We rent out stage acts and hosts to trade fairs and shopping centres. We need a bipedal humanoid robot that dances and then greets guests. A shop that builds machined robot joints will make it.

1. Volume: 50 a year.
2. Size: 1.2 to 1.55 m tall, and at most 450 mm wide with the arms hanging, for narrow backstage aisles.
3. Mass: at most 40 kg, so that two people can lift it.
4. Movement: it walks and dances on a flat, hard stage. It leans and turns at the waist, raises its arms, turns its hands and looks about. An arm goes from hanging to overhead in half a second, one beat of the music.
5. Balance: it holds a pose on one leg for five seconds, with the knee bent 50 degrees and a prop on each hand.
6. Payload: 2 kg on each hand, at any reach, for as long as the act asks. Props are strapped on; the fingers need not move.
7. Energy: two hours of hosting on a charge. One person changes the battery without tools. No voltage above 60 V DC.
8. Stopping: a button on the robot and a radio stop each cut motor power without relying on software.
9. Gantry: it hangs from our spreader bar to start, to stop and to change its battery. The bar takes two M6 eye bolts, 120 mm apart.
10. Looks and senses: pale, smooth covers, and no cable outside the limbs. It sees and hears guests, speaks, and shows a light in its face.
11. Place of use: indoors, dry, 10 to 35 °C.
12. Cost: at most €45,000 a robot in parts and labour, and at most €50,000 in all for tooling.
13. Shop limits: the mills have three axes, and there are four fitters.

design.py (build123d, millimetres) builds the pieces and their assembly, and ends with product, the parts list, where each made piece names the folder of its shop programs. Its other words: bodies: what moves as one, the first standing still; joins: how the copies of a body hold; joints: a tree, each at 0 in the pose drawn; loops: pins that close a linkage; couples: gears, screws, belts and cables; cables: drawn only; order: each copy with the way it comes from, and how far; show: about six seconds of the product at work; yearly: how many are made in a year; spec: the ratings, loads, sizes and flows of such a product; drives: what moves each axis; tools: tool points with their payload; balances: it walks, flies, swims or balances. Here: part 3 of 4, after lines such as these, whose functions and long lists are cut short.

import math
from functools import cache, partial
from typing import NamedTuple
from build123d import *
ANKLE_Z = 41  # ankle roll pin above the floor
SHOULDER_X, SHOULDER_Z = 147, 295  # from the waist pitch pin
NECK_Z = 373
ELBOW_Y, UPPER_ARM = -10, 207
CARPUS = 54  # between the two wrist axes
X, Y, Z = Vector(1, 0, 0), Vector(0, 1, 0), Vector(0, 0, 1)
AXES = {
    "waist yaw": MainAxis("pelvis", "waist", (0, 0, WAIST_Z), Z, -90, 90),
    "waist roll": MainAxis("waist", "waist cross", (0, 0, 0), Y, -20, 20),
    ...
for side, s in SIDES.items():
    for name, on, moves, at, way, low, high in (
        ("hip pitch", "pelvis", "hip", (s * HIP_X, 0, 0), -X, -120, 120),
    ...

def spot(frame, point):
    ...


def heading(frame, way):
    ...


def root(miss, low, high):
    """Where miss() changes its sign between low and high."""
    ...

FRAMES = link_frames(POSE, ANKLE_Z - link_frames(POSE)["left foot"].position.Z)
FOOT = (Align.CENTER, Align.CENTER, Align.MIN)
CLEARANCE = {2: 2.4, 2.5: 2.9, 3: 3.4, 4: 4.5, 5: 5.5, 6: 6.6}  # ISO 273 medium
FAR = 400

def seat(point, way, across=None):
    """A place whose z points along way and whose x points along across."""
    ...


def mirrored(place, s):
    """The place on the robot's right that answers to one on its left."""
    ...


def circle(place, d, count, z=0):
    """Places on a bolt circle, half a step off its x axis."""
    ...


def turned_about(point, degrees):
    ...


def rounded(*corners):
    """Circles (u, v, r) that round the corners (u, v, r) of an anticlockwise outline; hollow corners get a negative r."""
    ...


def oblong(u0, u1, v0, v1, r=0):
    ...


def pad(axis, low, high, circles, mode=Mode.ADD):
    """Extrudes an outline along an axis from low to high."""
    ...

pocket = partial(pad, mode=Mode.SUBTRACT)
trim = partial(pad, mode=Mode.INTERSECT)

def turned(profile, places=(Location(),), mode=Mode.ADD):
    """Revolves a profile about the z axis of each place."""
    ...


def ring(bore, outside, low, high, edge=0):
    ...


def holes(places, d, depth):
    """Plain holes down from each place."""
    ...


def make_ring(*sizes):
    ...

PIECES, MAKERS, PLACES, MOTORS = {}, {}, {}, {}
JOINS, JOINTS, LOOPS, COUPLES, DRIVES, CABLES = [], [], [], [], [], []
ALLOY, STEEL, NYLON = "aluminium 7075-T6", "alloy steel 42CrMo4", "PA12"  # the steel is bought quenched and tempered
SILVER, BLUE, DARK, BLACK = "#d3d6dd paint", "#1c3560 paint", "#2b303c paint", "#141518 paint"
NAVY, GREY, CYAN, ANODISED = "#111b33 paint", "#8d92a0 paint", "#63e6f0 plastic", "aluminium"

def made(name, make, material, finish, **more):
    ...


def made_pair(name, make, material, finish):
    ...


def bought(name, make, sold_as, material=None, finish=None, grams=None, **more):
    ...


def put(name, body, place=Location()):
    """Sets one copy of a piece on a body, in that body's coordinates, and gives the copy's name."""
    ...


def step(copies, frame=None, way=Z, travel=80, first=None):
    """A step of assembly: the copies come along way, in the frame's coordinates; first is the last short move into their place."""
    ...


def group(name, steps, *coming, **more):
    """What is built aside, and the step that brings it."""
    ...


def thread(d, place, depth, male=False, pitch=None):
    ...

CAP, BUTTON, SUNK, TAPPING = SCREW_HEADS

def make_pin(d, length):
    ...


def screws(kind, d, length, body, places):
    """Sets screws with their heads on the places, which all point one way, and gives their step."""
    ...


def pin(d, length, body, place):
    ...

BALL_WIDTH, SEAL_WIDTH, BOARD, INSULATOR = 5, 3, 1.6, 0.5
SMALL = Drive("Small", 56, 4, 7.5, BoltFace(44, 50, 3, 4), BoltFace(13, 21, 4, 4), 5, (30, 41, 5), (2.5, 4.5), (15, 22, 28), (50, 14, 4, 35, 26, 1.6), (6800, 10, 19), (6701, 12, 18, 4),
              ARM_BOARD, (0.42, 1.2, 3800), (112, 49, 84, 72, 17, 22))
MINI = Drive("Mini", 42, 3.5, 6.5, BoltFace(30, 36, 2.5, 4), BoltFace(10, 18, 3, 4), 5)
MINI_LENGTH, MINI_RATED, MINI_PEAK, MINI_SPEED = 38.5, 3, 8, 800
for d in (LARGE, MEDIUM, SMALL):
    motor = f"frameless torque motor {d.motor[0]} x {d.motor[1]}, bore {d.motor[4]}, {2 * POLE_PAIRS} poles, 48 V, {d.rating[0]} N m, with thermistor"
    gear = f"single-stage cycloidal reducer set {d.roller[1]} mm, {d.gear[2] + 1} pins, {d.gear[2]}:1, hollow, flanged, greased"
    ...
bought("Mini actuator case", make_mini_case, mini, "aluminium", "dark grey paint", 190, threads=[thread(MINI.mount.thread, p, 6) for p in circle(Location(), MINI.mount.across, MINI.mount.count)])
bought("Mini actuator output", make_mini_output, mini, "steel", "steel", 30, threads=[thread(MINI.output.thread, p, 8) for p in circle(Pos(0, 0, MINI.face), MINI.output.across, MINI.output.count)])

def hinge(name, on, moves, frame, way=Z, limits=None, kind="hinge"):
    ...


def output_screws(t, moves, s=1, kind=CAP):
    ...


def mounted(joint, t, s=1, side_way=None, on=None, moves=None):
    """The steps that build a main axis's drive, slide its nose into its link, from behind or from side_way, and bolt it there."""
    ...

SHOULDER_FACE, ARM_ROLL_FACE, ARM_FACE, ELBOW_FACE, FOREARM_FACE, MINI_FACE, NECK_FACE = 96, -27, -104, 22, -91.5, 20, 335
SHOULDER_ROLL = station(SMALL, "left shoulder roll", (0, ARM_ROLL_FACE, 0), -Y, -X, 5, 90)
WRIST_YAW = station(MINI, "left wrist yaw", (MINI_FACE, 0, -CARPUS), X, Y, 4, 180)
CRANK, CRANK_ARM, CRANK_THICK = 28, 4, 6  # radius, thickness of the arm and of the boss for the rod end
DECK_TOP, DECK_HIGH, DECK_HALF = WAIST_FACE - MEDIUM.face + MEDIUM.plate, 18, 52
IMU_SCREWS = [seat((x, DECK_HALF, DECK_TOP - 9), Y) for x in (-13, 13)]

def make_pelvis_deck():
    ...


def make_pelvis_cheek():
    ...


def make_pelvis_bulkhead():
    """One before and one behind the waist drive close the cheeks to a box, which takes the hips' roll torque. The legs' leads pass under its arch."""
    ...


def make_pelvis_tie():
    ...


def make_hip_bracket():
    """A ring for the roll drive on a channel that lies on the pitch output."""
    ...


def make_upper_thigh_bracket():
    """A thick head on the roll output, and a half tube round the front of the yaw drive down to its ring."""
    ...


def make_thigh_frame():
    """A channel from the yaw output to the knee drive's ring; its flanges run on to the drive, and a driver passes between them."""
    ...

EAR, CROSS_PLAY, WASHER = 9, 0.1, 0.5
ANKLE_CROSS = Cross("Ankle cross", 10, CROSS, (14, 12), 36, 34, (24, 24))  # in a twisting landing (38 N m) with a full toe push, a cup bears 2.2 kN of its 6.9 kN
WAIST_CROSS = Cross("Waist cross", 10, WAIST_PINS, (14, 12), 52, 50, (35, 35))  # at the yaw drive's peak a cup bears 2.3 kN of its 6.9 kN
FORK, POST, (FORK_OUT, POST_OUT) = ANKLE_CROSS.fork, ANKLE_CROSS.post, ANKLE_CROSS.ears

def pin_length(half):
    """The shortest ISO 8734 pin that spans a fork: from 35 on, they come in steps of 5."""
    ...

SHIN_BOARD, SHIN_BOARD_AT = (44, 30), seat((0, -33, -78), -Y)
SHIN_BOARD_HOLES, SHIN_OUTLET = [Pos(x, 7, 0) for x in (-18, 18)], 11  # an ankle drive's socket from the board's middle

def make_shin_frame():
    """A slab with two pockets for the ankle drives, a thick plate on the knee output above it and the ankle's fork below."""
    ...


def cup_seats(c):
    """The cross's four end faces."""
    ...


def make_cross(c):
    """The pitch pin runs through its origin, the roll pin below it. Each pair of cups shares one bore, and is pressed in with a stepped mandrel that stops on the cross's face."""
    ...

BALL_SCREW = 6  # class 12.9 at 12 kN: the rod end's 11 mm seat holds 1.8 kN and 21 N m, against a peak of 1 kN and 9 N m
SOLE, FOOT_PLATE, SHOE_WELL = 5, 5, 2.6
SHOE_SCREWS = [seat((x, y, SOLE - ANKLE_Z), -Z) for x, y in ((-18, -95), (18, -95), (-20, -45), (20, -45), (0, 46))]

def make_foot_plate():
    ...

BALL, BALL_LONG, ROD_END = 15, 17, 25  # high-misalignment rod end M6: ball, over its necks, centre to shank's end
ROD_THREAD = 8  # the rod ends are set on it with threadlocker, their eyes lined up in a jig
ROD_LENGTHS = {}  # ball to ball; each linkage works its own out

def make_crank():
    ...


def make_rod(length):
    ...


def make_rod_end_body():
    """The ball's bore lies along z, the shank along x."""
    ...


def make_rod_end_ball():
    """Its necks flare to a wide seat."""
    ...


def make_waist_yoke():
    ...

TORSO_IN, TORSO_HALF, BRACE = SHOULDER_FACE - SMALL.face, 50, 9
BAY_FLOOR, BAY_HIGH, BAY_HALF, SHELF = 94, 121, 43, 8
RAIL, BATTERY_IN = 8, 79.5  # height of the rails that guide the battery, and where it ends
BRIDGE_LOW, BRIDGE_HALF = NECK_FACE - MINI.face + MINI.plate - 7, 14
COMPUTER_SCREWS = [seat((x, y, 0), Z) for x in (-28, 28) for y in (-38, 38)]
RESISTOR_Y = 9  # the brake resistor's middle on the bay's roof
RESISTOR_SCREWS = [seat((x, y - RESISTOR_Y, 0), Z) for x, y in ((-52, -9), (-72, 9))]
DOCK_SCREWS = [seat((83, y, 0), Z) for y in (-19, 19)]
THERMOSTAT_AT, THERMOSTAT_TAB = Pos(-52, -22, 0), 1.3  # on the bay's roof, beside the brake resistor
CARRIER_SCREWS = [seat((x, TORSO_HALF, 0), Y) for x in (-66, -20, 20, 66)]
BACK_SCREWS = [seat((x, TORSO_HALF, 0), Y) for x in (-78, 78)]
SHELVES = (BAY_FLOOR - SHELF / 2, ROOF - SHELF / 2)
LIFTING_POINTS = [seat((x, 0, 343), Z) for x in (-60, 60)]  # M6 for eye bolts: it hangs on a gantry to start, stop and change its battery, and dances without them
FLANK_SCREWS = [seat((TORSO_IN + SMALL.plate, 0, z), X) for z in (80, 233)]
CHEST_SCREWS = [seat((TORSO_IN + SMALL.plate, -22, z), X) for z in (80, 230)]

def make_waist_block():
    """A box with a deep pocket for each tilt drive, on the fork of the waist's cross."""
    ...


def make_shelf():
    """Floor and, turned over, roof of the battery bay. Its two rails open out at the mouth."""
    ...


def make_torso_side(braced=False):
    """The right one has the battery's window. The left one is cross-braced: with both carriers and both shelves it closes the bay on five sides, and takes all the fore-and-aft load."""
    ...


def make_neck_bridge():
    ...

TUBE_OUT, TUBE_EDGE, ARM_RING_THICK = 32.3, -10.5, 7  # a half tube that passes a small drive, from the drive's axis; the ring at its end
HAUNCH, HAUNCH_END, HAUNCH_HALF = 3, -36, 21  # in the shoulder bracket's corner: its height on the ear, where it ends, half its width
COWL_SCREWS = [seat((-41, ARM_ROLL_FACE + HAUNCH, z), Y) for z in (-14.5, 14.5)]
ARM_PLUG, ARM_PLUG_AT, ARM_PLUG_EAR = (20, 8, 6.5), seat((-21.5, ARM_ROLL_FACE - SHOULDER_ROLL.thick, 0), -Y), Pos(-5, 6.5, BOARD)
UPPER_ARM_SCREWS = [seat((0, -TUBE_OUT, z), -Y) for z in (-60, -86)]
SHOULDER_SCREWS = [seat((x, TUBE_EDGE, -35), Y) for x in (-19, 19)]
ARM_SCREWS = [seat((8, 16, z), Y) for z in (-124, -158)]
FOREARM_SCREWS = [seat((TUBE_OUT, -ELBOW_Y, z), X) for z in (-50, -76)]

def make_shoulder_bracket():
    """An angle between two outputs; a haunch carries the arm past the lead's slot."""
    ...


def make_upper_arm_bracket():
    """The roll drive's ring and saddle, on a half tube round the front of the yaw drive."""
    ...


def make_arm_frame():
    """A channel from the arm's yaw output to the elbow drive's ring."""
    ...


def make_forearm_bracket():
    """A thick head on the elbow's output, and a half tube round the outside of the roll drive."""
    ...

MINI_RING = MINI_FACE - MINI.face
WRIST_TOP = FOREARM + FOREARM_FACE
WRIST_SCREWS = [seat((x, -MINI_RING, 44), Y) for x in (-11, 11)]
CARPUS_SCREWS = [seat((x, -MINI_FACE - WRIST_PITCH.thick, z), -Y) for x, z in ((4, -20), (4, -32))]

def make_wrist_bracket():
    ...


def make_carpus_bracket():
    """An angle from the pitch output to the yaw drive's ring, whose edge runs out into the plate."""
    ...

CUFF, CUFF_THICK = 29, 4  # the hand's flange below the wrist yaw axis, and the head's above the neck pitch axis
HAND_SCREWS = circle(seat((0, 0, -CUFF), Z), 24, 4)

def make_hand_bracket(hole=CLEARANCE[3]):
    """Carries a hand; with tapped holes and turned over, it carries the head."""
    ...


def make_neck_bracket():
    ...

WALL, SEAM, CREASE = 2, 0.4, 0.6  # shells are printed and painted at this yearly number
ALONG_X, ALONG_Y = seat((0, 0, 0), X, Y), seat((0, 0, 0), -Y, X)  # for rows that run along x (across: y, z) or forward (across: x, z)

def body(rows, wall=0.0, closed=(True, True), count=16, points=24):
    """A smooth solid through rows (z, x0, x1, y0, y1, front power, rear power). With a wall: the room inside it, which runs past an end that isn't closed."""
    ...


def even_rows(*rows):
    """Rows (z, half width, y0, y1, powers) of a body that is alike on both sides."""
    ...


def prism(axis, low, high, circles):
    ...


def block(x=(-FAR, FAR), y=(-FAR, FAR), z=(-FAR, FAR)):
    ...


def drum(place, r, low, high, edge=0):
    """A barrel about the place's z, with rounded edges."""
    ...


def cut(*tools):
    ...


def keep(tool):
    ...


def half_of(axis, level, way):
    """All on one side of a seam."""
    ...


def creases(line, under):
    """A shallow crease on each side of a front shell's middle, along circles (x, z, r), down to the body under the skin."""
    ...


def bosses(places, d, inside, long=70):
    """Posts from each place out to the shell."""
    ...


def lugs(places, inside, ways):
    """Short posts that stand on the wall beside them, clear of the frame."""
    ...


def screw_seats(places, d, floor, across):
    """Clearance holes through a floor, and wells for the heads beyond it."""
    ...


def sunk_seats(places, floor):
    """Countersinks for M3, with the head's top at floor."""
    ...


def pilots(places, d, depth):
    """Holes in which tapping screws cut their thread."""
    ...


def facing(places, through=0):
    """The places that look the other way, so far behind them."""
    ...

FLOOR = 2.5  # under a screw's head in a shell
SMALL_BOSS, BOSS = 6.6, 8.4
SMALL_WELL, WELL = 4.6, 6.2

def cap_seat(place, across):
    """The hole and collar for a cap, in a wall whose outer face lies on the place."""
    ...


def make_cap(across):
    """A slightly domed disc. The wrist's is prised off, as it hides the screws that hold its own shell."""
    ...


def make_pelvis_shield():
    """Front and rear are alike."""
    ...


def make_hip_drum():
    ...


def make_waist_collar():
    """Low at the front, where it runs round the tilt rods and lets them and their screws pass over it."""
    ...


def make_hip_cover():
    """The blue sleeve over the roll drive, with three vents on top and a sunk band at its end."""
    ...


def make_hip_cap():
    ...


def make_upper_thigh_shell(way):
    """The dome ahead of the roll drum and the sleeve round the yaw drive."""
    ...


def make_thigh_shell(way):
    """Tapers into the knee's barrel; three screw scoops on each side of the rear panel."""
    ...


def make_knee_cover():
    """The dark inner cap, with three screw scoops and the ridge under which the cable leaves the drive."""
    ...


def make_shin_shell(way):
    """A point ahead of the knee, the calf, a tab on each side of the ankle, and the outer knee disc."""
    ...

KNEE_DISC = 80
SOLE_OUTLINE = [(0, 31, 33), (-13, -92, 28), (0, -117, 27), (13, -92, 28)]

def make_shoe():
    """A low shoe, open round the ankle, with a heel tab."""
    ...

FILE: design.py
def make_sole():
    with BuildPart() as part:
        pad("z", 0, SOLE, SOLE_OUTLINE)
        holes([Pos(0, 0, ANKLE_Z - SOLE) * p for p in SHOE_SCREWS], 6.5, SOLE)  # for the shoe's screws
    return part.part


# ---------------------------------------------------------------- torso
NECK_BASE, BELT = 352, 72
TORSO_ROWS = even_rows((20, 62, -62, 56, 3.6), (45, 86, -70, 67, 4), (74, 99, -73, 74, 4.5), (120, 100.5, -74, 76, 4.5), (200, 100.5, -77, 76, 4.5), (244, 99.5, -79, 75, 3.8, 4.2), (284, 98, -72, 69, 3.2, 3.6),
                       (312, 97, -61, 60, 2.9), (331, 90, -50, 51, 2.7), (340, 70, -45, 46, 2.3), (345, 49, -42.5, 43, 2.1), (NECK_BASE, 41, -41, 41, 2))
SHOULDER_R, COLLAR_END, NECK_R = 42, 100, 36
SLIT_Z, SLIT_SAG, SLIT_HALF = 201, 12, 66
BELLY_CREASE = ((SLIT_HALF - 1.5, SLIT_Z + SLIT_SAG, 0.8), (SLIT_HALF - 8, 40, 0.8))  # the edges of the belly panel
LIGHT_STRIP = (243, 338)
STRIP_LED = seat((0, -72, LIGHT_STRIP[0] + 7), Y, Z)
BACK_PAIRS = [seat((x, 0, 336), Y) for x in (-48, 48)]
FAN_X, FAN_Z, FAN = 27, 256, 40
STOP_BUTTON, STOP_PANEL = seat((0, 69, 304), Y, Z), 3
STOP_HOLE, STOP_KEY = 16.2, (1.7, 17.9)  # panel cut-out to IEC 60947-5-1: the keyway's width, and the size over it


def torso_body(wall=0.0):
    return body(TORSO_ROWS, wall, (False, True), 28, 32)


def flank_zone(grown):
    return prism("x", -FAR, FAR, [(u, v, r + grown) for u, v, r in rounded((-56, 256, 40), (-56, 76, 20), (-54, 0, 1), (100, 0, 1), (100, 80, 1), (49, 80, 8), (49, 256, 24))])


@cache
def torso_skin():
    """The whole shell, with a collar for each shoulder."""
    axle = seat((0, 0, SHOULDER_Z), X)
    outer = torso_body() + drum(axle, SHOULDER_R, -COLLAR_END, COLLAR_END)
    return outer - [torso_body(WALL), drum(axle, SHOULDER_R - WALL, -FAR, FAR), drum(Location(), NECK_R + 0.3, 300, FAR), *(drum(p, 6.5, -15, 15) for p in LIFTING_POINTS)]


def make_chest_plate():
    """With the curved slit through which air and sound pass, and the slot for the light strip."""
    with BuildPart() as part:
        add(torso_skin())
        keep(half_of("y", 0, -1))
        cut(flank_zone(SEAM / 2))
        with BuildSketch(Plane.XZ):
            with BuildLine():
                ThreePointArc((-SLIT_HALF, SLIT_Z + SLIT_SAG), (0, SLIT_Z - 3.5), (SLIT_HALF, SLIT_Z + SLIT_SAG))
                Line((SLIT_HALF, SLIT_Z + SLIT_SAG), (SLIT_HALF, SLIT_Z + SLIT_SAG + 2))
                ThreePointArc((SLIT_HALF, SLIT_Z + SLIT_SAG + 2), (0, SLIT_Z + 3.5), (-SLIT_HALF, SLIT_Z + SLIT_SAG + 2))
                Line((-SLIT_HALF, SLIT_Z + SLIT_SAG + 2), (-SLIT_HALF, SLIT_Z + SLIT_SAG))
            make_face()
        extrude(amount=100, mode=Mode.SUBTRACT)
        creases(BELLY_CREASE, torso_body(CREASE))
        cut(strip_zone(0.1))
        tabs = [mirrored(p, s) for p in facing(CHEST_SCREWS, SMALL.plate) for s in (1, -1)]
        add([block(sorted((p.position.X, p.position.X * (1 - 9 / TORSO_IN))), (-90, p.position.Y + 4.5), (p.position.Z - 4.5, p.position.Z + 4.5)) & torso_body(WALL / 2) for p in tabs])
        pilots(tabs, 2.9, 9)
        bosses(facing(BACK_PAIRS), SMALL_BOSS, torso_body(WALL / 2))
        pilots(facing(BACK_PAIRS), 2.2, 9)
    return part.part


def strip_zone(grown=0):
    return prism("y", -100, 0, [(0, LIGHT_STRIP[0], 2.5 + grown), (0, LIGHT_STRIP[1], 2.5 + grown)])


def make_light_strip():
    """A light guide, flush in the chest."""
    with BuildPart() as part:
        add(strip_zone() & torso_body())
        cut(torso_body(WALL + 1) - block(y=(-FAR, STRIP_LED.position.Y), z=(0, LIGHT_STRIP[0] + 14)))
    return part.part


def make_back_cover():
    places = [Pos(0, 0, z) * p for p in BACK_SCREWS for z in SHELVES]
    with BuildPart() as part:
        add(torso_skin())
        keep(half_of("y", 0, 1))
        cut(flank_zone(SEAM / 2))
        bosses(places, BOSS, torso_body(WALL / 2))
        screw_seats(places, CLEARANCE[3], FLOOR, WELL)
        bosses(BACK_PAIRS, SMALL_BOSS, torso_body(WALL / 2))
        screw_seats(BACK_PAIRS, CLEARANCE[2], FLOOR, SMALL_WELL)
        cut(*[prism("y", 50, 100, [(x - 16, FAN_Z + z, 2), (x + 16, FAN_Z + z, 2)]) for x in (-FAN_X, FAN_X) for z in (-16, -8, 0, 8, 16)])  # air outlets
        add(drum(STOP_BUTTON, 15, -25, 0, 1.5) - torso_body(WALL / 2))  # a raised seat, on which the stop button's head stands free when latched too
        cut(drum(STOP_BUTTON, 12.5, -30, -STOP_PANEL), drum(STOP_BUTTON, STOP_HOLE / 2, -5, 1), STOP_BUTTON * block((0, STOP_KEY[1] - STOP_HOLE / 2), (-STOP_KEY[0] / 2, STOP_KEY[0] / 2), (-5, 1)))
    return part.part


def make_flank(s):
    """The dark side panel and half of the belt; the right one frames the battery."""
    places = [mirrored(p, s) for p in FLANK_SCREWS]
    with BuildPart() as part:
        add(torso_skin())
        keep(flank_zone(-SEAM / 2) & half_of("x", 0, s))
        cut(block(z=(BELT - SEAM, BELT + SEAM)) - torso_body(CREASE))  # the belt's upper edge
        bosses(places, BOSS, torso_body(WALL / 2))
        screw_seats(places, CLEARANCE[3], FLOOR, WELL)
        if s < 0:
            pocket("x", -FAR, 0, oblong(-BAY_HALF - 1, BAY_HALF + 1, BAY_FLOOR - 0.5, BAY_FLOOR + BAY_HIGH, 5))
            pocket("x", -FAR, 0, oblong(-BAY_HALF - 2, BAY_HALF + 2, BAY_FLOOR + BAY_HIGH / 2 - 11, BAY_FLOOR + BAY_HIGH / 2 + 11))  # the latches pass
    return part.part


SLEEVE_TOP = NECK_Z + 12


def make_neck_sleeve():
    """Stands on the neck bridge; its bead lies under the collar."""
    low, bead = BRIDGE_LOW + 7, NECK_BASE - WALL - 0.2
    with BuildPart() as part:
        turned([(NECK_R - WALL, low), (NECK_R, low), (NECK_R, bead - 4), (NECK_R + 1.5, bead - 2), (NECK_R + 1.5, bead), (NECK_R, bead), (NECK_R, SLEEVE_TOP, 1), (NECK_R - WALL, SLEEVE_TOP)])
    return part.part


# ---------------------------------------------------------------- head
HEAD_ROWS = even_rows((5, 24, -48, 18, 2.4), (16, 37, -55, 36, 2.4), (38, 47, -59, 49, 2.5), (70, 53, -62, 60, 2.6), (100, 55, -65, 64, 2.6), (126, 52, -69, 59, 2.6), (142, 43, -61, 49, 2.5), (153, 27, -40, 31, 2.3), (158, 8, -13, 8, 2.1))
HEAD_FLOOR, HEAD_CEILING, BROW, HEAD_SPLIT = CUFF + CUFF_THICK, 86, 129, 6
HEAD_DECK = 4.5  # the floor by which the head is bolted down
LIGHT_BAR_Z, CAMERA_Z = 113, 96
LIDAR_Y, LIDAR_DOME = 4, 31
HEAD_WAY = ((29, 22), (41, 24))  # the cable passes floor and ceiling
CAMERA_SCREWS = [seat((x, -38, HEAD_CEILING + WALL + 6), Z) for x in (-21, 21)]
BAR_LED = seat((0, -54, LIGHT_BAR_Z), Y)
LIDAR_SCREWS = [seat((x, LIDAR_Y + y, HEAD_CEILING + WALL + 6), Z) for x in (-26, 26) for y in (-26, 26)]
HEAD_PAIRS = [seat((x, HEAD_SPLIT, 138), Y) for x in (-30, 30)]
HELMET_SCREWS = [seat((x, 55, 108), Y) for x in (-16, 16)]
HEAD_SCREWS = circle(seat((0, 0, HEAD_FLOOR), Z), 24, 4)


def head_body(wall=0.0):
    return body(HEAD_ROWS, wall, (False, True), 30)


def ear(grown):
    return prism("x", -FAR, FAR, [(HEAD_SPLIT - 2, 66, 14 + grown), (HEAD_SPLIT + 1, 92, 17 + grown)])


def make_helmet(way):
    """Silver crown, brow, cheeks and jaw round the windows of face, ears and nape."""
    with BuildPart() as part:
        add(head_body())
        cut(head_body(WALL))
        cut(ear(6), Solid.make_sphere(42))
        pocket("y", -FAR, -20, rounded((-21, 12, 14), (21, 12, 14), (42, 42, 45), (49.5, 95, 100), (47, BROW, 17), (-47, BROW, 17), (-49.5, 95, 100), (-42, 42, 45)))
        pocket("y", 20, FAR, rounded((-31, 33, 14), (31, 33, 14), (41, 90, 12), (-41, 90, 12)))
        keep(half_of("y", HEAD_SPLIT, way))
        places = HEAD_PAIRS + HELMET_SCREWS if way > 0 else facing(HEAD_PAIRS)
        bosses(places, SMALL_BOSS, head_body(WALL / 2))
        screw_seats(places, CLEARANCE[2], FLOOR, SMALL_WELL) if way > 0 else pilots(places, 2.2, 9)
    return part.part


def make_face_liner():
    """The dark inside of the head: forehead, chin bowl, and the ceiling from which the lidar hangs."""
    outer, between, room = (scale(head_body(WALL), factor, about=(0, -2, 80)) for factor in (0.99, 0.97, 0.945))
    with BuildPart() as part:
        add(outer & block(z=(12, BROW + 2)))
        cut(room & block(z=(HEAD_CEILING + WALL, FAR)), room & block(z=(HEAD_FLOOR + HEAD_DECK, HEAD_CEILING)), room & block(z=(0, HEAD_FLOOR)))
        cut(Solid.make_sphere(42.5) & block(z=(-FAR, HEAD_FLOOR)), ear(0) & block(z=(0, HEAD_CEILING - 1)))
        pocket("y", -FAR, FAR, rounded((-30, HEAD_FLOOR + HEAD_DECK + 0.5, 16), (30, HEAD_FLOOR + HEAD_DECK + 0.5, 16), (38, HEAD_CEILING - 1, 5), (-38, HEAD_CEILING - 1, 5)))
        cut(bar_zone(0.1), prism("y", -FAR, -30, oblong(-27, 27, CAMERA_Z - 4, CAMERA_Z + 4, 3)))
        add([drum(p, 3.3, -7, 0) for p in LIDAR_SCREWS + CAMERA_SCREWS] + [drum(p, 5.5, -8, 8) & between for p in HELMET_SCREWS])
        cut(*[drum(p, SMALL_BOSS / 2 + 0.2, 0, 20) for p in HELMET_SCREWS])
        pilots(facing(LIDAR_SCREWS + CAMERA_SCREWS + HELMET_SCREWS), 2.2, 7.5)
        holes([Pos(*way, z) for way, z in zip(HEAD_WAY, (HEAD_FLOOR + HEAD_DECK, HEAD_CEILING + WALL))], 6.5, HEAD_DECK)
        holes([Pos(0, LIDAR_Y, HEAD_CEILING + WALL)], 2 * LIDAR_DOME + 1, WALL)
        holes([p * Pos(0, 0, HEAD_DECK) for p in HEAD_SCREWS], CLEARANCE[3], HEAD_DECK)
    return part.part


def bar_zone(grown=0):
    return prism("y", -FAR, -30, [(-25, LIGHT_BAR_Z, 4 + grown), (25, LIGHT_BAR_Z, 4 + grown)])


def make_light_bar():
    with BuildPart() as part:
        add(bar_zone() & head_body(WALL / 2))
        keep(block(y=(-FAR, BAR_LED.position.Y)))
    return part.part


# ---------------------------------------------------------------- arm
COWL_ROOT, COWL_EAR, ARM_HEAD = COLLAR_END - SHOULDER_X + 0.6, 27, 34
COWL_GAP = (ARM_ROLL_FACE + 0.4, 30)  # between the cowl's ears
COWL_ROWS = tuple((x, -y, y, -z, z, n) for x, y, z, n in ((COWL_ROOT, 42, 42, 2), (-35, 43, 40, 2.4), (-15, 43.5, 33, 3.3), (5, 43, 29, 4.3), (18, 42, 23, 4.5), (26, 39.5, 14, 4.2), (COWL_EAR + 3, 35, 4, 3.4)))


def make_cowl(way):
    """A cone from the chest that ends in an ear before and behind the arm."""
    solid = lambda wall=0.0: ALONG_X * body(COWL_ROWS, wall, (False, True))
    with BuildPart() as part:
        add(solid())
        cut(solid(WALL))
        add(solid(WALL / 2) & block(x=(COWL_ROOT, COWL_ROOT + 3), z=(-FAR, -24)) - drum(ALONG_X, 34, -FAR, 0))  # rib along the armpit
        pocket("y", *COWL_GAP, [(0, 0, ARM_HEAD + 1), (-44, -60, 0), (60, -60, 0), (60, 60, 0), (-18, 60, 0)])
        keep(half_of("y", 0, way))
        places = COWL_SCREWS if way > 0 else facing(COWL_SCREWS, SHOULDER_ROLL.thick + HAUNCH)
        bosses(places, SMALL_BOSS, solid(WALL / 2), 90)
        screw_seats(places, CLEARANCE[2], FLOOR, SMALL_WELL) if way > 0 else pilots(places, 2.2, 6.2)
    return part.part


UPPER_ARM_ROWS = even_rows((ARM_HEAD, 6, -30, 31, 5), (31, 15, -33, 33, 5), (23, 26, -34, 34, 5), (10, 33, -35, 34, 5), (-8, 34, -35, 34, 4.4), (-45, 32.5, -35, 32, 2.7, 2.3), (ARM_FACE + 0.3, 31, -35, 31, 2.7, 2.1))


def make_upper_arm_shell(way):
    """A round head between the cowl's ears, then a sleeve round the yaw drive."""
    solid = lambda wall=0.0: body(UPPER_ARM_ROWS, wall, (False, True))
    low, high = AXES["left shoulder roll"].low, AXES["left shoulder roll"].high
    sweep = lambda grown: [(0, 0, COWL_EAR + 9 + grown), turned_about((COWL_ROOT, 42, 2 + grown), -high), (80, 80, 1), (-80, 80, 1), turned_about((COWL_ROOT, -42, 2 + grown), -low)]
    ears = lambda grown: [prism("y", -FAR, COWL_GAP[0] + 0.4 + grown, sweep(grown)), prism("y", COWL_GAP[1] - 0.4 - grown, FAR, sweep(grown))]
    with BuildPart() as part:
        add(solid() - ears(0))
        cut(solid(WALL) - ears(WALL), drum(seat((0, 0, 0), Y), SMALL.outside / 2 + 0.5, -FAR, 0), drum(seat((0, 0, 0), Y), 14, 0, FAR))
        keep(half_of("y", 0, way))
        if way > 0:
            bosses(SHOULDER_SCREWS, BOSS, solid(WALL / 2) - ears(WALL / 2))
            screw_seats(SHOULDER_SCREWS, CLEARANCE[3], FLOOR, WELL)
        else:
            bosses(UPPER_ARM_SCREWS, 9, solid(WALL / 2))
            sunk_seats(UPPER_ARM_SCREWS, FLOOR)
    return part.part


ELBOW_R, ELBOW_END, ELBOW_DISC, ELBOW_CAP = 31.5, 40, 44, 55
ELBOW_AXLE = seat((0, ELBOW_Y, -UPPER_ARM), X)
ARM_ROWS = ((ARM_FACE - 0.1, -31, 31, -35, 31, 2.7, 2.1), (-138, -31, 29.5, -30, 30, 2.4, 2.3), (-175, -33.5, 27, -24, 27, 3, 2.8), (-207, -34, 24, -20, 18, 3))
ARM_PAIRS = [seat((x, ELBOW_Y, z), Y) for x, z in ((-21, -119), (-22, -142), (25, -119), (22, -150))]


def make_arm_shell(way):
    """Tapers into the elbow's barrel."""
    solid = lambda wall=0.0: body(ARM_ROWS, wall, (False, False), 10)
    with BuildPart() as part:
        add([solid(), drum(ELBOW_AXLE, ELBOW_R, -ELBOW_END, ELBOW_FACE + 4, 3)])
        cut(solid(WALL), drum(ELBOW_AXLE, ELBOW_R - WALL, WALL - ELBOW_END, 40), drum(ELBOW_AXLE, ELBOW_R + 1, ELBOW_FACE - 0.5, 60))
        cap_seat(ELBOW_AXLE * seat((0, 0, -ELBOW_END), -Z), ELBOW_CAP)
        keep(half_of("y", ELBOW_Y, way))
        places = ARM_PAIRS if way > 0 else facing(ARM_PAIRS)
        bosses(places, SMALL_BOSS, solid(WALL / 2))
        if way > 0:
            screw_seats(places, CLEARANCE[2], FLOOR, SMALL_WELL)
            bosses(ARM_SCREWS, BOSS, solid(WALL / 2))
            screw_seats(ARM_SCREWS, CLEARANCE[3], FLOOR, WELL)
        else:
            pilots(places, 2.2, 7.5)
    return part.part


FOREARM_ROWS = ((-8, -20, 27, -6, 32, 2.6), (-24, -28, 33, -17, 38, 2.5), (-44, -31, 35.3, -21, 41, 2.3), (FOREARM_FACE + 0.3, -31, 35.3, -21, 41, 2.2))
FOREARM_PAIRS = [seat((0, y, z), -X) for y, z in ((36.5, -35), (-12.5, -36))]


def make_forearm_shell(way):
    """The outer half carries the elbow's outer ring."""
    bevel = lambda wall: prism("x", -FAR, FAR, [(1.1 * wall, 0, 0), (-80, 0, 0), turned_about((wall, -80, 0), -25)])  # where the arm folds
    solid = lambda wall=0.0: body(FOREARM_ROWS, wall, (False, True), 10) - bevel(wall)
    axle = seat((0, 0, 0), X)
    with BuildPart() as part:
        add([solid(), drum(axle, ELBOW_R, ELBOW_FACE - 4, ELBOW_END, 3)])
        cut(solid(WALL), drum(axle, ELBOW_R - WALL, 0, ELBOW_END - WALL), block((0, TUBE_OUT + 0.3), (-9.5, 25.5), (-32.5, -12)))
        cut(drum(axle, ELBOW_R + 1, -FAR, ELBOW_FACE))
        cap_seat(axle * Pos(0, 0, ELBOW_END), ELBOW_DISC)
        keep(half_of("x", 0, way))
        places = FOREARM_PAIRS if way < 0 else facing(FOREARM_PAIRS)
        if way < 0:
            bosses(places, SMALL_BOSS, solid(WALL / 2))
            screw_seats(places, CLEARANCE[2], FLOOR, SMALL_WELL)
        else:
            lugs(places, solid(WALL / 2), [Y * p.position.Y for p in places])
            pilots(places, 2.2, 9)
            bosses(FOREARM_SCREWS, 9, solid(WALL / 2))
            sunk_seats(FOREARM_SCREWS, FLOOR)
    return part.part


WRIST_R, CARPUS_R, CARPUS_IN, WRIST_DISC = 24.5, 27, -35, 40
WRIST_ROWS = even_rows((WRIST_TOP - 0.1, 31, -34, 31, 2.2), (48, 29.5, -31, 31, 2.3), (22, 27, -29, 33, 2.9), (0, WRIST_R, -29, 34, 4), (-12, 22, -29, 33, 4.6), (-21, 14, -28, 31, 5), (-WRIST_R, 5, -26, 28, 5))


def make_wrist_shell(way):
    solid = lambda wall=0.0: body(WRIST_ROWS, wall, (True, False))
    with BuildPart() as part:
        add(solid())
        cut(solid(WALL), drum(seat((0, 0, 0), Y), MINI.outside / 2 + 0.5, -FAR, MINI_LENGTH - MINI_RING + 0.5))
        pocket("y", -FAR, 0.4 - MINI_FACE, [(0, 0, 32), (-60, 5, 0), (-60, -60, 0), (60, -60, 0), (60, 5, 0)])
        keep(half_of("y", 0, way))
        places = WRIST_SCREWS if way > 0 else facing(WRIST_SCREWS, MINI.plate)
        bosses(places, SMALL_BOSS, solid(WALL / 2))
        screw_seats(places, CLEARANCE[2], FLOOR, SMALL_WELL) if way > 0 else pilots(places, 2.2, 8)
    return part.part


CARPUS_AXLE = seat((0, 0, -CARPUS), X)
CARPUS_PAIRS = [seat((-29.3, 0, -CARPUS + z), Y) for z in (-21, 21)]


def make_carpus_shell(way):
    """The barrel round the last drive, and the ear that lies on the wrist's front."""
    ear_at = lambda wall: [(0, 0, 27 - wall), (-21, -CARPUS + 3, 7 - wall), (MINI_FACE - 7.5, -CARPUS + 3, 7 - wall), (MINI_FACE - 3, -26, 7 - wall)]
    front = -MINI_FACE - 11
    with BuildPart() as part:
        plate = prism("y", front, -MINI_FACE, ear_at(0))
        add([drum(CARPUS_AXLE, CARPUS_R, CARPUS_IN, MINI_FACE + 4, 3), plate.chamfer(1.5, None, plate.faces().sort_by(Axis.Y)[0].edges())])
        cut(prism("y", front + WALL, 1 - MINI_FACE, ear_at(WALL)), drum(CARPUS_AXLE, CARPUS_R - WALL, CARPUS_IN + WALL, 40), block((-10, 13), (-25, -9), (-47, -24)), block((13, 20), (-25, 0), (-47, -24)))
        cut(drum(CARPUS_AXLE, CARPUS_R + 0.8, MINI_FACE - 0.5, 60))
        places = CARPUS_PAIRS if way > 0 else facing(CARPUS_PAIRS)
        bosses(places, SMALL_BOSS, drum(CARPUS_AXLE, CARPUS_R - 1, -FAR, 0))
        cap_seat(CARPUS_AXLE * seat((0, 0, CARPUS_IN), -Z), WRIST_DISC)
        keep(half_of("y", 0, way))
        if way > 0:
            screw_seats(places, CLEARANCE[2], FLOOR, SMALL_WELL)
        else:
            pilots(places, 2.2, 8)
            add([drum(p, 3.8, 0, 6) for p in CARPUS_SCREWS])
            screw_seats(CARPUS_SCREWS, CLEARANCE[2.5], 4.5, 5.2)
    return part.part


CUFF_END, CUFF_OUT = CUFF + CUFF_THICK + 6, 35


def make_cuff():
    """The wrist's outer ring, and the collar between bracket and hand."""
    axle, under = seat((0, 0, 0), X), -CUFF - CUFF_THICK
    with BuildPart() as part:
        add(drum(axle, CARPUS_R, MINI_FACE - 4, CUFF_OUT, 3) & block(x=(MINI_FACE, FAR)))
        pad("x", MINI_FACE, MINI_FACE + 8, [(0, 0, 20), (-16, under, 0), (16, under, 0)])
        pad("y", -21, 21, [(-15, under - 1, 5), (MINI_FACE + 3, under - 1, 5), (MINI_FACE + 3, under, 5), (-15, under, 5)])
        trim("z", -FAR, FAR, [(0, 0, 21), (MINI_FACE, -40, 0), (FAR, -40, 0), (FAR, 40, 0), (MINI_FACE, 40, 0)])
        cut(drum(axle, CARPUS_R - WALL, 0, CUFF_OUT - WALL), block((-FAR, MINI_FACE + WRIST_YAW.thick + 0.3), (-17.4, 17.4), (under, -18)))
        cap_seat(axle * Pos(0, 0, CUFF_OUT), WRIST_DISC)
        holes(HAND_SCREWS, CLEARANCE[3], 20)
    return part.part


PALM_ROWS = ((-CUFF_END, -16, 16, -19, 19, 2), (-52, -15, 15, -20, 20, 2.1), (-72, -17, 16, -30, 29, 2.5), (-98, -15, 15, -36, 35, 2.8), (-118, -13, 12, -37, 35.5, 3), (-127, -10, 6, -33, 31, 3))
FINGERS = ((-27, 68, 8.6), (-9, 73, 8.6), (9, 68, 8.4), (26, 55, 7.8))  # place across the palm, length, radius
KNUCKLE, CURL = -112, 34
THUMB_ROWS = ((-60, -12, 5, -20, -4, 2), (-80, -26, -1, -39, -13, 2), (-100, -33, -13, -45, -25, 2), (-120, -37, -19, -45, -27, 2), (-133, -39, -24, -42, -28, 2), (-138, -35, -30, -37, -32, 2))


def make_hand():
    """One rigid piece with the fingers a little curled, and no soft skin"""
    with BuildPart() as part:
        add(body(PALM_ROWS, count=10, points=16))
        for y, long, r in FINGERS:
            rows = tuple((KNUCKLE - long * t, x - r * f * (1 + t * t / 3), x + r * f * (1 + t * t / 3), y - r * f, y + r * f, 2)
                         for t, f in ((0, 0.95), (0.3, 1), (0.6, 0.92), (0.88, 0.84), (0.97, 0.6), (1, 0.25)) for x in [-CURL * (t * long / 73) ** 2.2])
            add(body(rows, count=12, points=10))
        add(body(THUMB_ROWS, count=12, points=10))
        pilots([Pos(0, 0, CUFF - CUFF_END) * p * Rot(180, 0, 0) for p in HAND_SCREWS], 2.9, 12)
    return part.part


CARRIER, CARRIER_HALF, CARRIER_LOW, CARRIER_TOP = 2, 72, 85, 224
STANDOFF = 8
POWER_BOARD, POWER_AT = (120, 100), seat((0, TORSO_HALF + CARRIER + STANDOFF, 155), Y, -X)
POWER_HOLES = [Pos(x, y, 0) for x in (-54, 54) for y in (-44, 44)]
POWER_SOCKETS = {"left leg": (-30, -1, 5), "right leg": (30, -1, 5), "waist": (0, -1, 3), "left arm": (-42.5, 1, 3), "right arm": (42.5, 1, 3), "neck": (-21, 1, 2)}  # Micro-Fit 3.0: x, lower or upper edge, columns of pins
SOCKET_ROW, PEG_OUT, PEG_IN = 40.5, 4.32, 2.15
POWER_PEGS = [Pos(x + way * (1.5 * (columns - 1) - PEG_IN), edge * (SOCKET_ROW + PEG_OUT), 0) for x, edge, columns in POWER_SOCKETS.values() for way in ((1, -1) if columns > 3 else (0,))]
MOTION_AT, SPEAKER_AT = seat((0, -TORSO_HALF - CARRIER, 138), -Y), seat((0, -TORSO_HALF - CARRIER, 200), -Y)
MOTION_HOLES, SPEAKER_HOLES = [Pos(x, y, 0) for x in (-46, 46) for y in (-32, 32)], [Pos(x, 0, 0) for x in (-36, 36)]
FANS = [seat((x, TORSO_HALF + CARRIER, FAN_Z), Y) for x in (-FAN_X, FAN_X)]
FAN_HOLES = [Pos(x, y, 0) for x in (-16, 16) for y in (-16, 16)]
BATTERY_FACE, BATTERY_HALF, BATTERY_PLAY = -100.5, BAY_HALF - 0.4, 0.7  # the bay may rack by 1.8 before it wedges the pack; the waist's peak torque racks it by 0.4
DOCK_HIGH, GUIDE_PIN = 30, 4
GUIDE_PINS = [seat((BATTERY_IN, y, DOCK_HIGH - 6), X) for y in (-10, 10)]  # they meet the pack before the blades do
GROMMET, GROMMET_Z = 8, 230  # hole in the rear carrier


def carrier_holes(way):
    """x, z and diameter of the holes in the front or the rear carrier."""
    units = [(POWER_AT, POWER_HOLES), *((fan, FAN_HOLES) for fan in FANS)] if way > 0 else [(MOTION_AT, MOTION_HOLES), (SPEAKER_AT, SPEAKER_HOLES)]
    bolts = [(at * p).position for at, places in units for p in places] + [(Pos(0, 0, z) * p).position for p in CARRIER_SCREWS for z in SHELVES]
    return [(round(p.X, 3), round(p.Z, 3), CLEARANCE[3]) for p in bolts] + ([(-FAN_X, FAN_Z, FAN - 4), (FAN_X, FAN_Z, FAN - 4), (0, GROMMET_Z, GROMMET)] if way > 0 else [])


def carrier_outline(way):
    tower = [(FAN_X + 23, CARRIER_TOP, 3), (FAN_X + 23, FAN_Z + 22, 4)] * (way > 0)
    right = [(CARRIER_HALF, CARRIER_LOW, 3), (CARRIER_HALF, CARRIER_TOP, 3), *tower]
    return rounded(*right, *[(-x, z, r) for x, z, r in right[::-1]])


def make_carrier(way):
    """Lies flat: its y is the torso's z."""
    with BuildPart() as part:
        pad("z", 0, CARRIER, carrier_outline(way))
        for x, z, d in carrier_holes(way):
            holes([Pos(x, z, CARRIER)], d, CARRIER)
    return part.part


def make_power_board():
    long, high = POWER_BOARD
    with BuildPart() as part:
        pad("z", 0, BOARD, oblong(-long / 2, long / 2, -high / 2, high / 2, 3))
        holes([p * Pos(0, 0, BOARD) for p in POWER_HOLES], 3.2, BOARD)
        holes([p * Pos(0, 0, BOARD) for p in POWER_PEGS], 3, BOARD)
    return part.part


def make_shin_board():
    """Takes the leg's lead from the knee, and gives each ankle drive a fuse and a lead of its own."""
    long, high = SHIN_BOARD
    with BuildPart() as part:
        pad("z", 0, BOARD, oblong(-long / 2, long / 2, -high / 2, high / 2, 1))
        holes([p * Pos(0, 0, BOARD) for p in SHIN_BOARD_HOLES], 2.2, BOARD)
    return part.part


def make_arm_plug():
    """Drawn mated, along x; the torso's half has the ear."""
    long, wide, high = ARM_PLUG
    with BuildPart() as part:
        pad("z", 0, high, oblong(-long / 2, long / 2, -wide / 2, wide / 2, 0.5))
        pad("z", 0, BOARD, [(ARM_PLUG_EAR.position.X, 0, 2.5), (ARM_PLUG_EAR.position.X, ARM_PLUG_EAR.position.Y, 2.5)])
        pad("z", 1.5, high - 1.5, oblong(-3, 5, -wide / 2 - 1.5, 0))  # latch
        holes([ARM_PLUG_EAR], CLEARANCE[2], BOARD)
    return part.part


def make_thermostat():
    with BuildPart() as part:
        pad("z", 0, THERMOSTAT_TAB, oblong(-5, 5, -16, 3))
        pad("z", 0, 4.5, oblong(-5, 5, -16, -3.5))
        holes([Pos(0, 0, THERMOSTAT_TAB)], CLEARANCE[3], THERMOSTAT_TAB)
    return part.part


def make_standoff():
    with BuildPart() as part:
        with BuildSketch():
            RegularPolygon(2.75, 6, major_radius=False)
            Circle(1.5, mode=Mode.SUBTRACT)
        extrude(amount=STANDOFF)
    return part.part


def make_grommet():
    with BuildPart() as part:
        turned([(2.5, -1.8, 0.4), (6, -1.8, 0.7), (6, 0), (GROMMET / 2, 0), (GROMMET / 2, CARRIER), (6, CARRIER), (6, CARRIER + 1.8, 0.7), (2.5, CARRIER + 1.8, 0.4)])
    return part.part

def make_battery():
    """Slides in from the robot's right; a latch arm on each side catches behind the torso's wall. The slides in its grips, which draw the arms in, aren't drawn"""
    low, top, middle, catch = BAY_FLOOR, BAY_FLOOR + BAY_HIGH - BATTERY_PLAY, BAY_FLOOR + BAY_HIGH / 2, -TORSO_IN + 0.1
    with BuildPart() as part:
        pad("x", BATTERY_FACE, BATTERY_IN, oblong(-BATTERY_HALF, BATTERY_HALF, low, top, 4.5))
        chamfer(part.faces().sort_by(Axis.X)[0].edges(), 2)
        for s in (1, -1):
            side = lambda *depths: sorted(s * (BATTERY_HALF - depth) for depth in depths)
            cut(block((-FAR, -55), side(2, 5), (middle - 11, middle + 11)), *[block((-FAR, -55), side(-1, 5), (z - 0.5, z + 0.5)) for z in (middle - 10.5, middle + 10.5)])
            pad("z", middle - 10, middle + 10, [(x, s * (BATTERY_HALF + out), 0) for x, out in ((catch, -1), (catch + 9, -1), (catch + 9, 0), (catch + 1.5, 1.7), (catch, 1.7))[::s]])
        holes([Pos(0, 0, BAY_FLOOR) * p for p in GUIDE_PINS], GUIDE_PIN + 0.1, 12)
        for z in (middle - 32, middle + 32):
            pocket("x", BATTERY_FACE, BATTERY_FACE + 8, oblong(-20, 20, z - 8, z + 8, 5))  # finger grips
        pocket("x", BATTERY_FACE, BATTERY_FACE + 0.6, [(-12, middle - 5, 2), (12, middle - 5, 2)])  # charge gauge
        turned(ring(10, 12, -1, 0), [seat((BATTERY_FACE, 0, middle + 11), -X)], Mode.SUBTRACT)  # on-off button
    return part.part


def make_dock():
    with BuildPart() as part:
        pad("z", 0, 3, oblong(BATTERY_IN, TORSO_IN - 1, -23, 23, 1))
        pad("z", 3, DOCK_HIGH, oblong(BATTERY_IN, TORSO_IN - 1, -15, 15, 1))
        turned([(0, 0), (0, -10), (GUIDE_PIN / 2, -10, 1.2), (GUIDE_PIN / 2, 0)], GUIDE_PINS)
        holes([p * Pos(0, 0, 3) for p in DOCK_SCREWS], CLEARANCE[3], 3)
    return part.part


def make_brake_resistor():
    """Aluminium-housed; the shelf is its heat sink."""
    feet = [Rot(180, 0, 0) * p * Rot(180, 0, 0) for p in RESISTOR_SCREWS]
    x = sum(p.position.X for p in feet) / 2
    with BuildPart() as part:
        pad("y", RESISTOR_Y - 14, RESISTOR_Y + 14, rounded((x - 6.5, 0), (x + 6.5, 0), (x + 6.5, 14.5, 4), (x - 6.5, 14.5, 4)))
        pad("y", RESISTOR_Y - 24, RESISTOR_Y + 24, [(x, 8, 1.2)])
        for p in feet:
            pad("z", 0, 2, [(p.position.X, p.position.Y, 3.4), (x, p.position.Y, 3.4)])
        holes([p * Pos(0, 0, 2) for p in feet], CLEARANCE[3], 2)
    return part.part


def make_perception_computer():
    with BuildPart() as part:
        pad("z", 0, 3, oblong(-33, 33, -43, 43, 3))
        pad("z", 3, 30, oblong(-24.5, 24.5, -37, 37, 2))
        pad("z", 3, 30, oblong(-31, 31, -34, 34, 2))
        for x in range(-18, 19, 6):
            pocket("z", 18, 30, oblong(x - 2, x + 2, -25, 37))
        holes([p * Pos(0, 0, 3) for p in COMPUTER_SCREWS], CLEARANCE[3], 3)
    return part.part


def make_unit(long, high, thick, places, r=3):
    """A cased unit with M3 threads in its back."""
    with BuildPart() as part:
        pad("z", 0, thick, oblong(-long / 2, long / 2, -high / 2, high / 2, r))
        holes(facing(places), 3, 7)
    return part.part


def make_fan():
    with BuildPart() as part:
        pad("z", 0, 10, oblong(-FAN / 2, FAN / 2, -FAN / 2, FAN / 2, 3))
        turned(ring(20, FAN - 2, 0, 10), mode=Mode.SUBTRACT)
        with PolarLocations(14.5, 4):
            Box(10, 2, 2, align=FOOT)
        holes(facing(FAN_HOLES), 3, 10)
    return part.part


def make_stop_button():
    with BuildPart() as part:
        turned([(0, -24), (7, -24), (7, -10), (8, -10), (8, 0), (10, 0), (10, 3), (6, 3), (6, 7), (11, 7), (11, 13, 2), (0, 13)])
        pad("z", -2, 0, oblong(0, 9.5, -0.75, 0.75))  # the lug that takes the release torque
    return part.part


def make_inertial_sensor():
    with BuildPart() as part:
        pad("y", DECK_HALF, DECK_HALF + 2, oblong(-17, 17, -6, 6, 3))
        pad("y", DECK_HALF, DECK_HALF + 7, oblong(-9, 9, -6, 6, 1))
        holes([Pos(0, 2, -p.position.Z) * p for p in IMU_SCREWS], CLEARANCE[3], 2)
    return part.part


def make_lidar():
    """Hangs from the head's ceiling, dome down."""
    flange = LIDAR_SCREWS[0].position.Z
    with BuildPart() as part:
        pad("z", flange, flange + FLOOR, oblong(-30, 30, LIDAR_Y - 30, LIDAR_Y + 30, 4))
        add([drum(Pos(0, LIDAR_Y, 0), LIDAR_DOME, HEAD_CEILING - 2, flange + 30), Pos(0, LIDAR_Y, HEAD_CEILING + 12) * Solid.make_sphere(34) & block(z=(0, HEAD_CEILING - 2))])
        holes([p * Pos(0, 0, FLOOR) for p in LIDAR_SCREWS], CLEARANCE[2], FLOOR)
    return part.part


def make_camera():
    ear = CAMERA_SCREWS[0].position.Z
    with BuildPart() as part:
        pad("y", -53, -42, oblong(-26, 26, CAMERA_Z - 6, CAMERA_Z + 6, 3))
        pad("z", ear, ear + FLOOR, oblong(-25, 25, -43, -34, 2))
        for x in (-19, 0, 19):
            pad("y", -55, -53, [(x, CAMERA_Z, 3.5)])
        holes([p * Pos(0, 0, FLOOR) for p in CAMERA_SCREWS], CLEARANCE[2], FLOOR)
    return part.part


def make_lamp():
    with BuildPart() as part:
        Box(10, 4, 2.5, align=FOOT)
    return part.part


def threads_in(places, depth=7):
    return [thread(3, p, depth) for p in facing(places)]


made("Front carrier", partial(make_carrier, -1), "aluminium 5052-H32", BLACK)
made("Rear carrier", partial(make_carrier, 1), "aluminium 5052-H32", BLACK)
made("Power board", make_power_board, "FR4", "green")
made("Shin board", make_shin_board, "FR4", "green")
bought("Arm plug", make_arm_plug, "keyed, latching wire-to-wire plug and socket, 6 poles in two rows, 2.0 pitch, 6.5 A a pole, with a mounting ear", "PA66 and copper", "black plastic", 2)
bought("Thermostat", make_thermostat, "bimetal thermostat in a TO-220 case, opens at 65 C, 0.5 A 48 V", "PPS and copper", "black plastic", 2)
bought("Standoff", make_standoff, "brass board spacer M3 x 8, tapped through", "brass", "brass", 1.3, threads=[thread(3, Pos(0, 0, STANDOFF), STANDOFF)])
bought("Grommet", make_grommet, f"rubber grommet for an {GROMMET} mm hole, {GROMMET} x 5, {CARRIER} mm panel", "rubber", "black rubber", 0.5)
bought("Battery", make_battery, "quick-release lithium-ion pack 13S, 46.8 V, 9 Ah, 60 A, 120 A for 2 s, in a hard case, with on-off button, protection board, fuse and thermistor", "PC-ABS", "#1b1e26 plastic", 2600)
bought("Battery dock", make_dock, "floating blind-mate battery socket with two guide pins, 2 blades 60 A and 4 signal contacts", "PA66 and copper", "black plastic", 20)
bought("Brake resistor", make_brake_resistor, "aluminium-housed wirewound resistor 3.3 ohm, 25 W, 300 J pulse", "aluminium", "gold anodised aluminium", 14)
bought("Perception computer", make_perception_computer, "vision computer module 12 V 25 W with carrier board, heat sink and wireless link", "aluminium", "black paint", 260)
bought("Motion computer", partial(make_unit, 100, 72, 15, MOTION_HOLES), "eight-core real-time computer 12 V 10 W, five CAN-FD ports, radio stop receiver with two watchdog relays, in a heat-spreading case", "aluminium", "black paint", 190, threads=threads_in(MOTION_HOLES))
bought("Speaker", partial(make_unit, 80, 30, 14, SPEAKER_HOLES, 10), "boxed speaker 4 ohm 5 W with four-microphone array, USB", "ABS", "black plastic", 45, threads=threads_in(SPEAKER_HOLES))
bought("Fan", make_fan, "axial fan 40 x 40 x 10, 12 V 1 W, with M3 inserts", "PBT", "black plastic", 14, threads=threads_in(FAN_HOLES, 10))
bought("Stop button", make_stop_button, "emergency stop button 16 mm, 22 mm head, twist release, with locating lug, 2 NC", "PA66", "red plastic", 14, threads=[thread(16, Location(), 10, True, 1)])
bought("Stop button nut", partial(make_ring, 16, 20, 0, 3, 0.4), "ring nut M16 x 1", "brass", "nickel", 2.5, threads=[thread(16, Pos(0, 0, 3), 3, pitch=1)])
bought("Inertial sensor", make_inertial_sensor, "six-axis inertial sensor, 12 to 60 V, CAN", "aluminium", "black paint", 5)
bought("Lidar", make_lidar, "360 degree dome lidar 12 V 6.5 W, Ethernet", "aluminium and polycarbonate", "black plastic", 265)
bought("Depth camera", make_camera, "stereo depth camera 5 V 2 W, USB", "aluminium and glass", "black plastic", 18)
bought("Lamp", make_lamp, "cyan LED module 5 V 0.1 W with its resistor", "plastic", "white plastic", 0.2)

# ---------------------------------------------------------------- putting it together
for name, make in (("Pelvis deck", make_pelvis_deck), ("Pelvis cheek", make_pelvis_cheek), ("Pelvis bulkhead", make_pelvis_bulkhead), ("Pelvis tie", make_pelvis_tie), ("Hip bracket", make_hip_bracket), ("Upper thigh bracket", make_upper_thigh_bracket),
                   ("Foot plate", make_foot_plate), ("Shelf", make_shelf), ("Torso side", make_torso_side), ("Braced torso side", partial(make_torso_side, True)), ("Neck bridge", make_neck_bridge), ("Shoulder bracket", make_shoulder_bracket),
                   ("Upper arm bracket", make_upper_arm_bracket), ("Wrist bracket", make_wrist_bracket), ("Hand bracket", make_hand_bracket), ("Neck bracket", make_neck_bracket)):
    made(name, make, ALLOY, ANODISED)
for name, make in (("thigh frame", make_thigh_frame), ("shin frame", make_shin_frame), ("arm frame", make_arm_frame), ("forearm bracket", make_forearm_bracket), ("carpus bracket", make_carpus_bracket)):
    made_pair(name, make, ALLOY, ANODISED)
made("Head bracket", partial(make_hand_bracket, 3), ALLOY, BLACK)
for name, make, finish in (
    ("Pelvis shield", make_pelvis_shield, SILVER), ("Hip drum", make_hip_drum, BLUE), ("Hip cap", make_hip_cap, SILVER),
    ("Knee cover", make_knee_cover, BLUE), ("Knee disc", partial(make_cap, KNEE_DISC), SILVER), ("Shoe", make_shoe, GREY),
    ("Chest plate", make_chest_plate, SILVER), ("Back cover", make_back_cover, SILVER), ("Left flank", partial(make_flank, 1), DARK), ("Right flank", partial(make_flank, -1), DARK),
    ("Neck sleeve", make_neck_sleeve, DARK), ("Helmet front", partial(make_helmet, -1), SILVER), ("Helmet rear", partial(make_helmet, 1), SILVER), ("Face liner", make_face_liner, NAVY),
    ("Waist collar", make_waist_collar, BLACK), ("Elbow disc", partial(make_cap, ELBOW_DISC), DARK), ("Elbow cap", partial(make_cap, ELBOW_CAP), DARK),
    ("Wrist outer", partial(make_wrist_shell, -1), SILVER), ("Wrist inner", partial(make_wrist_shell, 1), SILVER), ("Rear wrist disc", partial(make_cap, WRIST_DISC), DARK), ("Cuff", make_cuff, SILVER),
):
    made(name, make, NYLON, finish)
made("Front wrist disc", MAKERS["Rear wrist disc"], NYLON, SILVER, folder="rear_wrist_disc")
for name, make in (("upper thigh", make_upper_thigh_shell), ("thigh", make_thigh_shell), ("shin", make_shin_shell), ("cowl", make_cowl), ("upper arm", make_upper_arm_shell), ("arm", make_arm_shell), ("carpus", make_carpus_shell)):
    made_pair(f"{name} front", partial(make, -1), NYLON, SILVER)
    made_pair(f"{name} rear", partial(make, 1), NYLON, SILVER)
made_pair("forearm inner", partial(make_forearm_shell, -1), NYLON, SILVER)
made_pair("forearm outer", partial(make_forearm_shell, 1), NYLON, SILVER)
made_pair("hip cover", make_hip_cover, NYLON, BLUE)
made_pair("hand", make_hand, NYLON, BLACK)
made("Light strip", make_light_strip, "resin", CYAN)
made("Light bar", make_light_bar, "resin", CYAN)
made("Sole", make_sole, "rubber", "#b9bcc4 rubber")
for name in ("Left shin frame", "Right shin frame", "Foot plate", "Neck bracket"):
    PIECES[name]["finish"] = BLACK
PIECES["Hip bracket"]["finish"] = BLUE
made("Waist yoke", make_waist_yoke, ALLOY, BLACK)
made("Waist block", make_waist_block, ALLOY, BLACK)
made("Crank", make_crank, STEEL, "blackened steel")
rod_end = "high-misalignment female rod end M6, bore 6, with flared necks, 7 kN"
bought("Rod end body", make_rod_end_body, rod_end, "steel", "blackened steel", 10, threads=[thread(6, seat((ROD_END, 0, 0), X), ROD_THREAD + 1.5)])
bought("Rod end ball", make_rod_end_ball, rod_end, "bearing steel", "chrome", 12)
for c in (ANKLE_CROSS, WAIST_CROSS):
    made(c.name, partial(make_cross, c), STEEL, "blackened steel")
    bought(f"Needle bearing {c.needle}", partial(make_ring, c.pin + 0.03, c.cup[0], 0, c.cup[1], 0.3), "drawn cup needle bearing {}, {} x {} x {}".format(c.needle, c.pin, *c.cup), "bearing steel", "bright steel", 4.8)
    bought(f"Thrust washer {c.pin}", partial(make_ring, c.pin + 0.2, 2 * c.boss, 0, WASHER), f"PTFE-faced bronze thrust washer {c.pin} x {2 * c.boss:g} x {WASHER}", "bronze and PTFE", "bronze", round(c.pin ** 2 / 110, 1))
    for length in map(pin_length, c.ears):
        bought(f"Cross pin {length}", partial(make_pin, c.pin, length), f"hardened dowel pin {c.pin} m6 x {length}, steel, ISO 8734", "hardened steel", "ground steel", round(length * c.pin ** 2 * 0.0061))


def turned_over(s, axis):
    """Places a piece that both sides share."""
    return Location() if s > 0 else Location((0, 0, 0), axis, 180)


def cross_set(c, body, place):
    """The steps that press four needle bearings into a cross and bond a thrust washer over each."""
    cross = put(c.name, body, place)
    steps = [step(cross)]
    for end in (place * p for p in cup_seats(c)):
        cup, washer = put(f"Needle bearing {c.needle}", body, end * Pos(0, 0, -c.cup[1] - 0.1)), put(f"Thrust washer {c.pin}", body, end)
        JOINS.extend([[cup, cross, "press"], [washer, cross, "glue"]])
        steps += [step(copy, FRAMES[body] * end, Z, 20) for copy in (cup, washer)]
    return steps


def dowels(d, length, body, places, into):
    """The step that presses dowels 6 deep into a piece."""
    pins = [pin(d, length, body, p * Pos(0, 0, -6)) for p in places]
    JOINS.extend([copy, into, "press"] for copy in pins)
    return step(pins, FRAMES[body] * places[0], Z, 15)


def cross_pin(body, holder, point, way, half):
    length = pin_length(half)
    copy = put(f"Cross pin {length}", body, seat(Vector(point) - way * (length / 2), way))
    JOINS.append([copy, holder, "press"])
    return step(copy, FRAMES[body], way, length + 25)


def linkage(name, rod, t, on, to, pin_place, rest, s):
    """A drive that works the link 'to' by a crank and a rod; rest is where that link stands on 'on' when upright.
    Gives the steps for drive and crank, and those for the rod."""
    crank_body, rod_body = f"{name} crank", f"{name} rod"
    t, pin_place = t._replace(fixed=mirrored(t.fixed, s), clock=s * t.clock), mirrored(pin_place, s)
    ball, far = Vector(CRANK, 0, CRANK_THICK + BALL_LONG / 2), spot(pin_place, Z * BALL_LONG / 2)
    length = round((spot(t.fixed, ball) - spot(rest, far)).length)
    hub, end = FRAMES[on] * t.fixed, spot(FRAMES[to], far)
    angle = root(lambda a: (spot(hub * Rot(0, 0, a), ball) - end).length - length, -70, 70)
    FRAMES[crank_body] = hub * Rot(0, 0, angle)
    start = spot(FRAMES[crank_body], ball)
    along, bore = (end - start).normalized(), heading(hub, Z)
    FRAMES[rod_body] = seat(start, bore - along * bore.dot(along), along)
    hinge(crank_body, on, crank_body, hub, limits=[round(-75 - angle, 1), round(75 - angle, 1)])  # the controller's limits
    hinge(rod_body, crank_body, rod_body, FRAMES[rod_body], X, kind="ball", limits=[-85, 85])  # about the ball's bore; across it a rod end leans only 35 degrees
    LOOPS.append({"between": [rod_body, to], "type": "ball", "at": list(end), "axis": list(along)})
    drive = mounted(crank_body, t, on=on, moves=crank_body)
    drive += [step(put("Crank", crank_body), hub, Z, 30), output_screws(t, crank_body, kind=BUTTON)]
    ROD_LENGTHS[rod] = length
    made(rod, partial(make_rod, length), "stainless steel 303", "steel", threads=[thread(6, seat((0, 0, -ROD_THREAD), -Z), ROD_THREAD - 2, True), thread(6, seat((0, 0, length - 2 * ROD_END + ROD_THREAD), Z), ROD_THREAD - 2, True)])
    across = abs(heading(rest * pin_place, Z).dot(heading(t.fixed, Z))) < 0.5
    far_eye = Pos(length, 0, 0) * Rot(90 * across, 0, 180)
    ends = [[put("Rod end body", rod_body), put("Rod end ball", crank_body, Pos(ball))], [put("Rod end body", rod_body, far_eye), put("Rod end ball", to, pin_place * Pos(0, 0, BALL_LONG / 2))]]
    steps = [step(put(rod, rod_body, seat((ROD_END, 0, 0), X))), step(ends[0], FRAMES[rod_body], -X, 20), step(ends[1], FRAMES[rod_body], X, 20)]
    bolts = [screws(BUTTON, BALL_SCREW, 22, crank_body, [Pos(CRANK, 0, CRANK_THICK + BALL_LONG)]), screws(BUTTON, BALL_SCREW, 25, to, [pin_place * Pos(0, 0, BALL_LONG)])]
    return drive, [*group(f"{name} rod set", steps, FRAMES[on], heading(rest * pin_place, Z), 60), *bolts]


def shared_drive(joint, motor, other, lever):
    """An axis that two small drives work together, through cranks and a lever of that length."""
    gain = 2 * lever / CRANK
    DRIVES.append({"joint": joint, "by": MOTORS[f"{motor} crank"], "with": other, "brake": False, "rated": round(SMALL.rated * gain, 1), "peak": round(SMALL.peak * gain, 1), "speed": round(SMALL.speed * CRANK / max(lever, CRANK))})


def on_output(name, joint, t, s=1, place=Location(), kind=CAP):
    """The steps that set a bracket on a drive's output and bolt it there."""
    body = AXES[joint].moves
    return [step(put(name, body, place), FRAMES[body] * mirrored(t.moving, s), Z, 60), output_screws(t, body, s, kind)]


def cover(name, body, way, place=Location(), travel=70):
    """The step that lays a shell on its link."""
    return step(put(name, body, place), FRAMES[body], way, travel)


def snapped(name, body, place, into):
    """The step that snaps a piece into what those steps brought."""
    copy = put(name, body, place)
    JOINS.extend([copy, shell["put"][0], "snap"] for shell in into)
    return step(copy, FRAMES[body] * place, Z, 25)


def glued(name, body, way, to, place=Location()):
    laid = cover(name, body, way, place, 30)
    JOINS.append([laid["put"][0], to["put"][0], "glue"])
    return laid


def shell_screws(kind, d, length, body, places, s=1, floor=FLOOR):
    return screws(kind, d, length, body, [mirrored(p * Pos(0, 0, floor), s) for p in places])


def shell_pair(name, side, body, ahead=-Y):
    """Front and rear shell of a limb."""
    return [cover(f"{side.title()} {name} {half}", body, way) for half, way in (("front", ahead), ("rear", Y))]
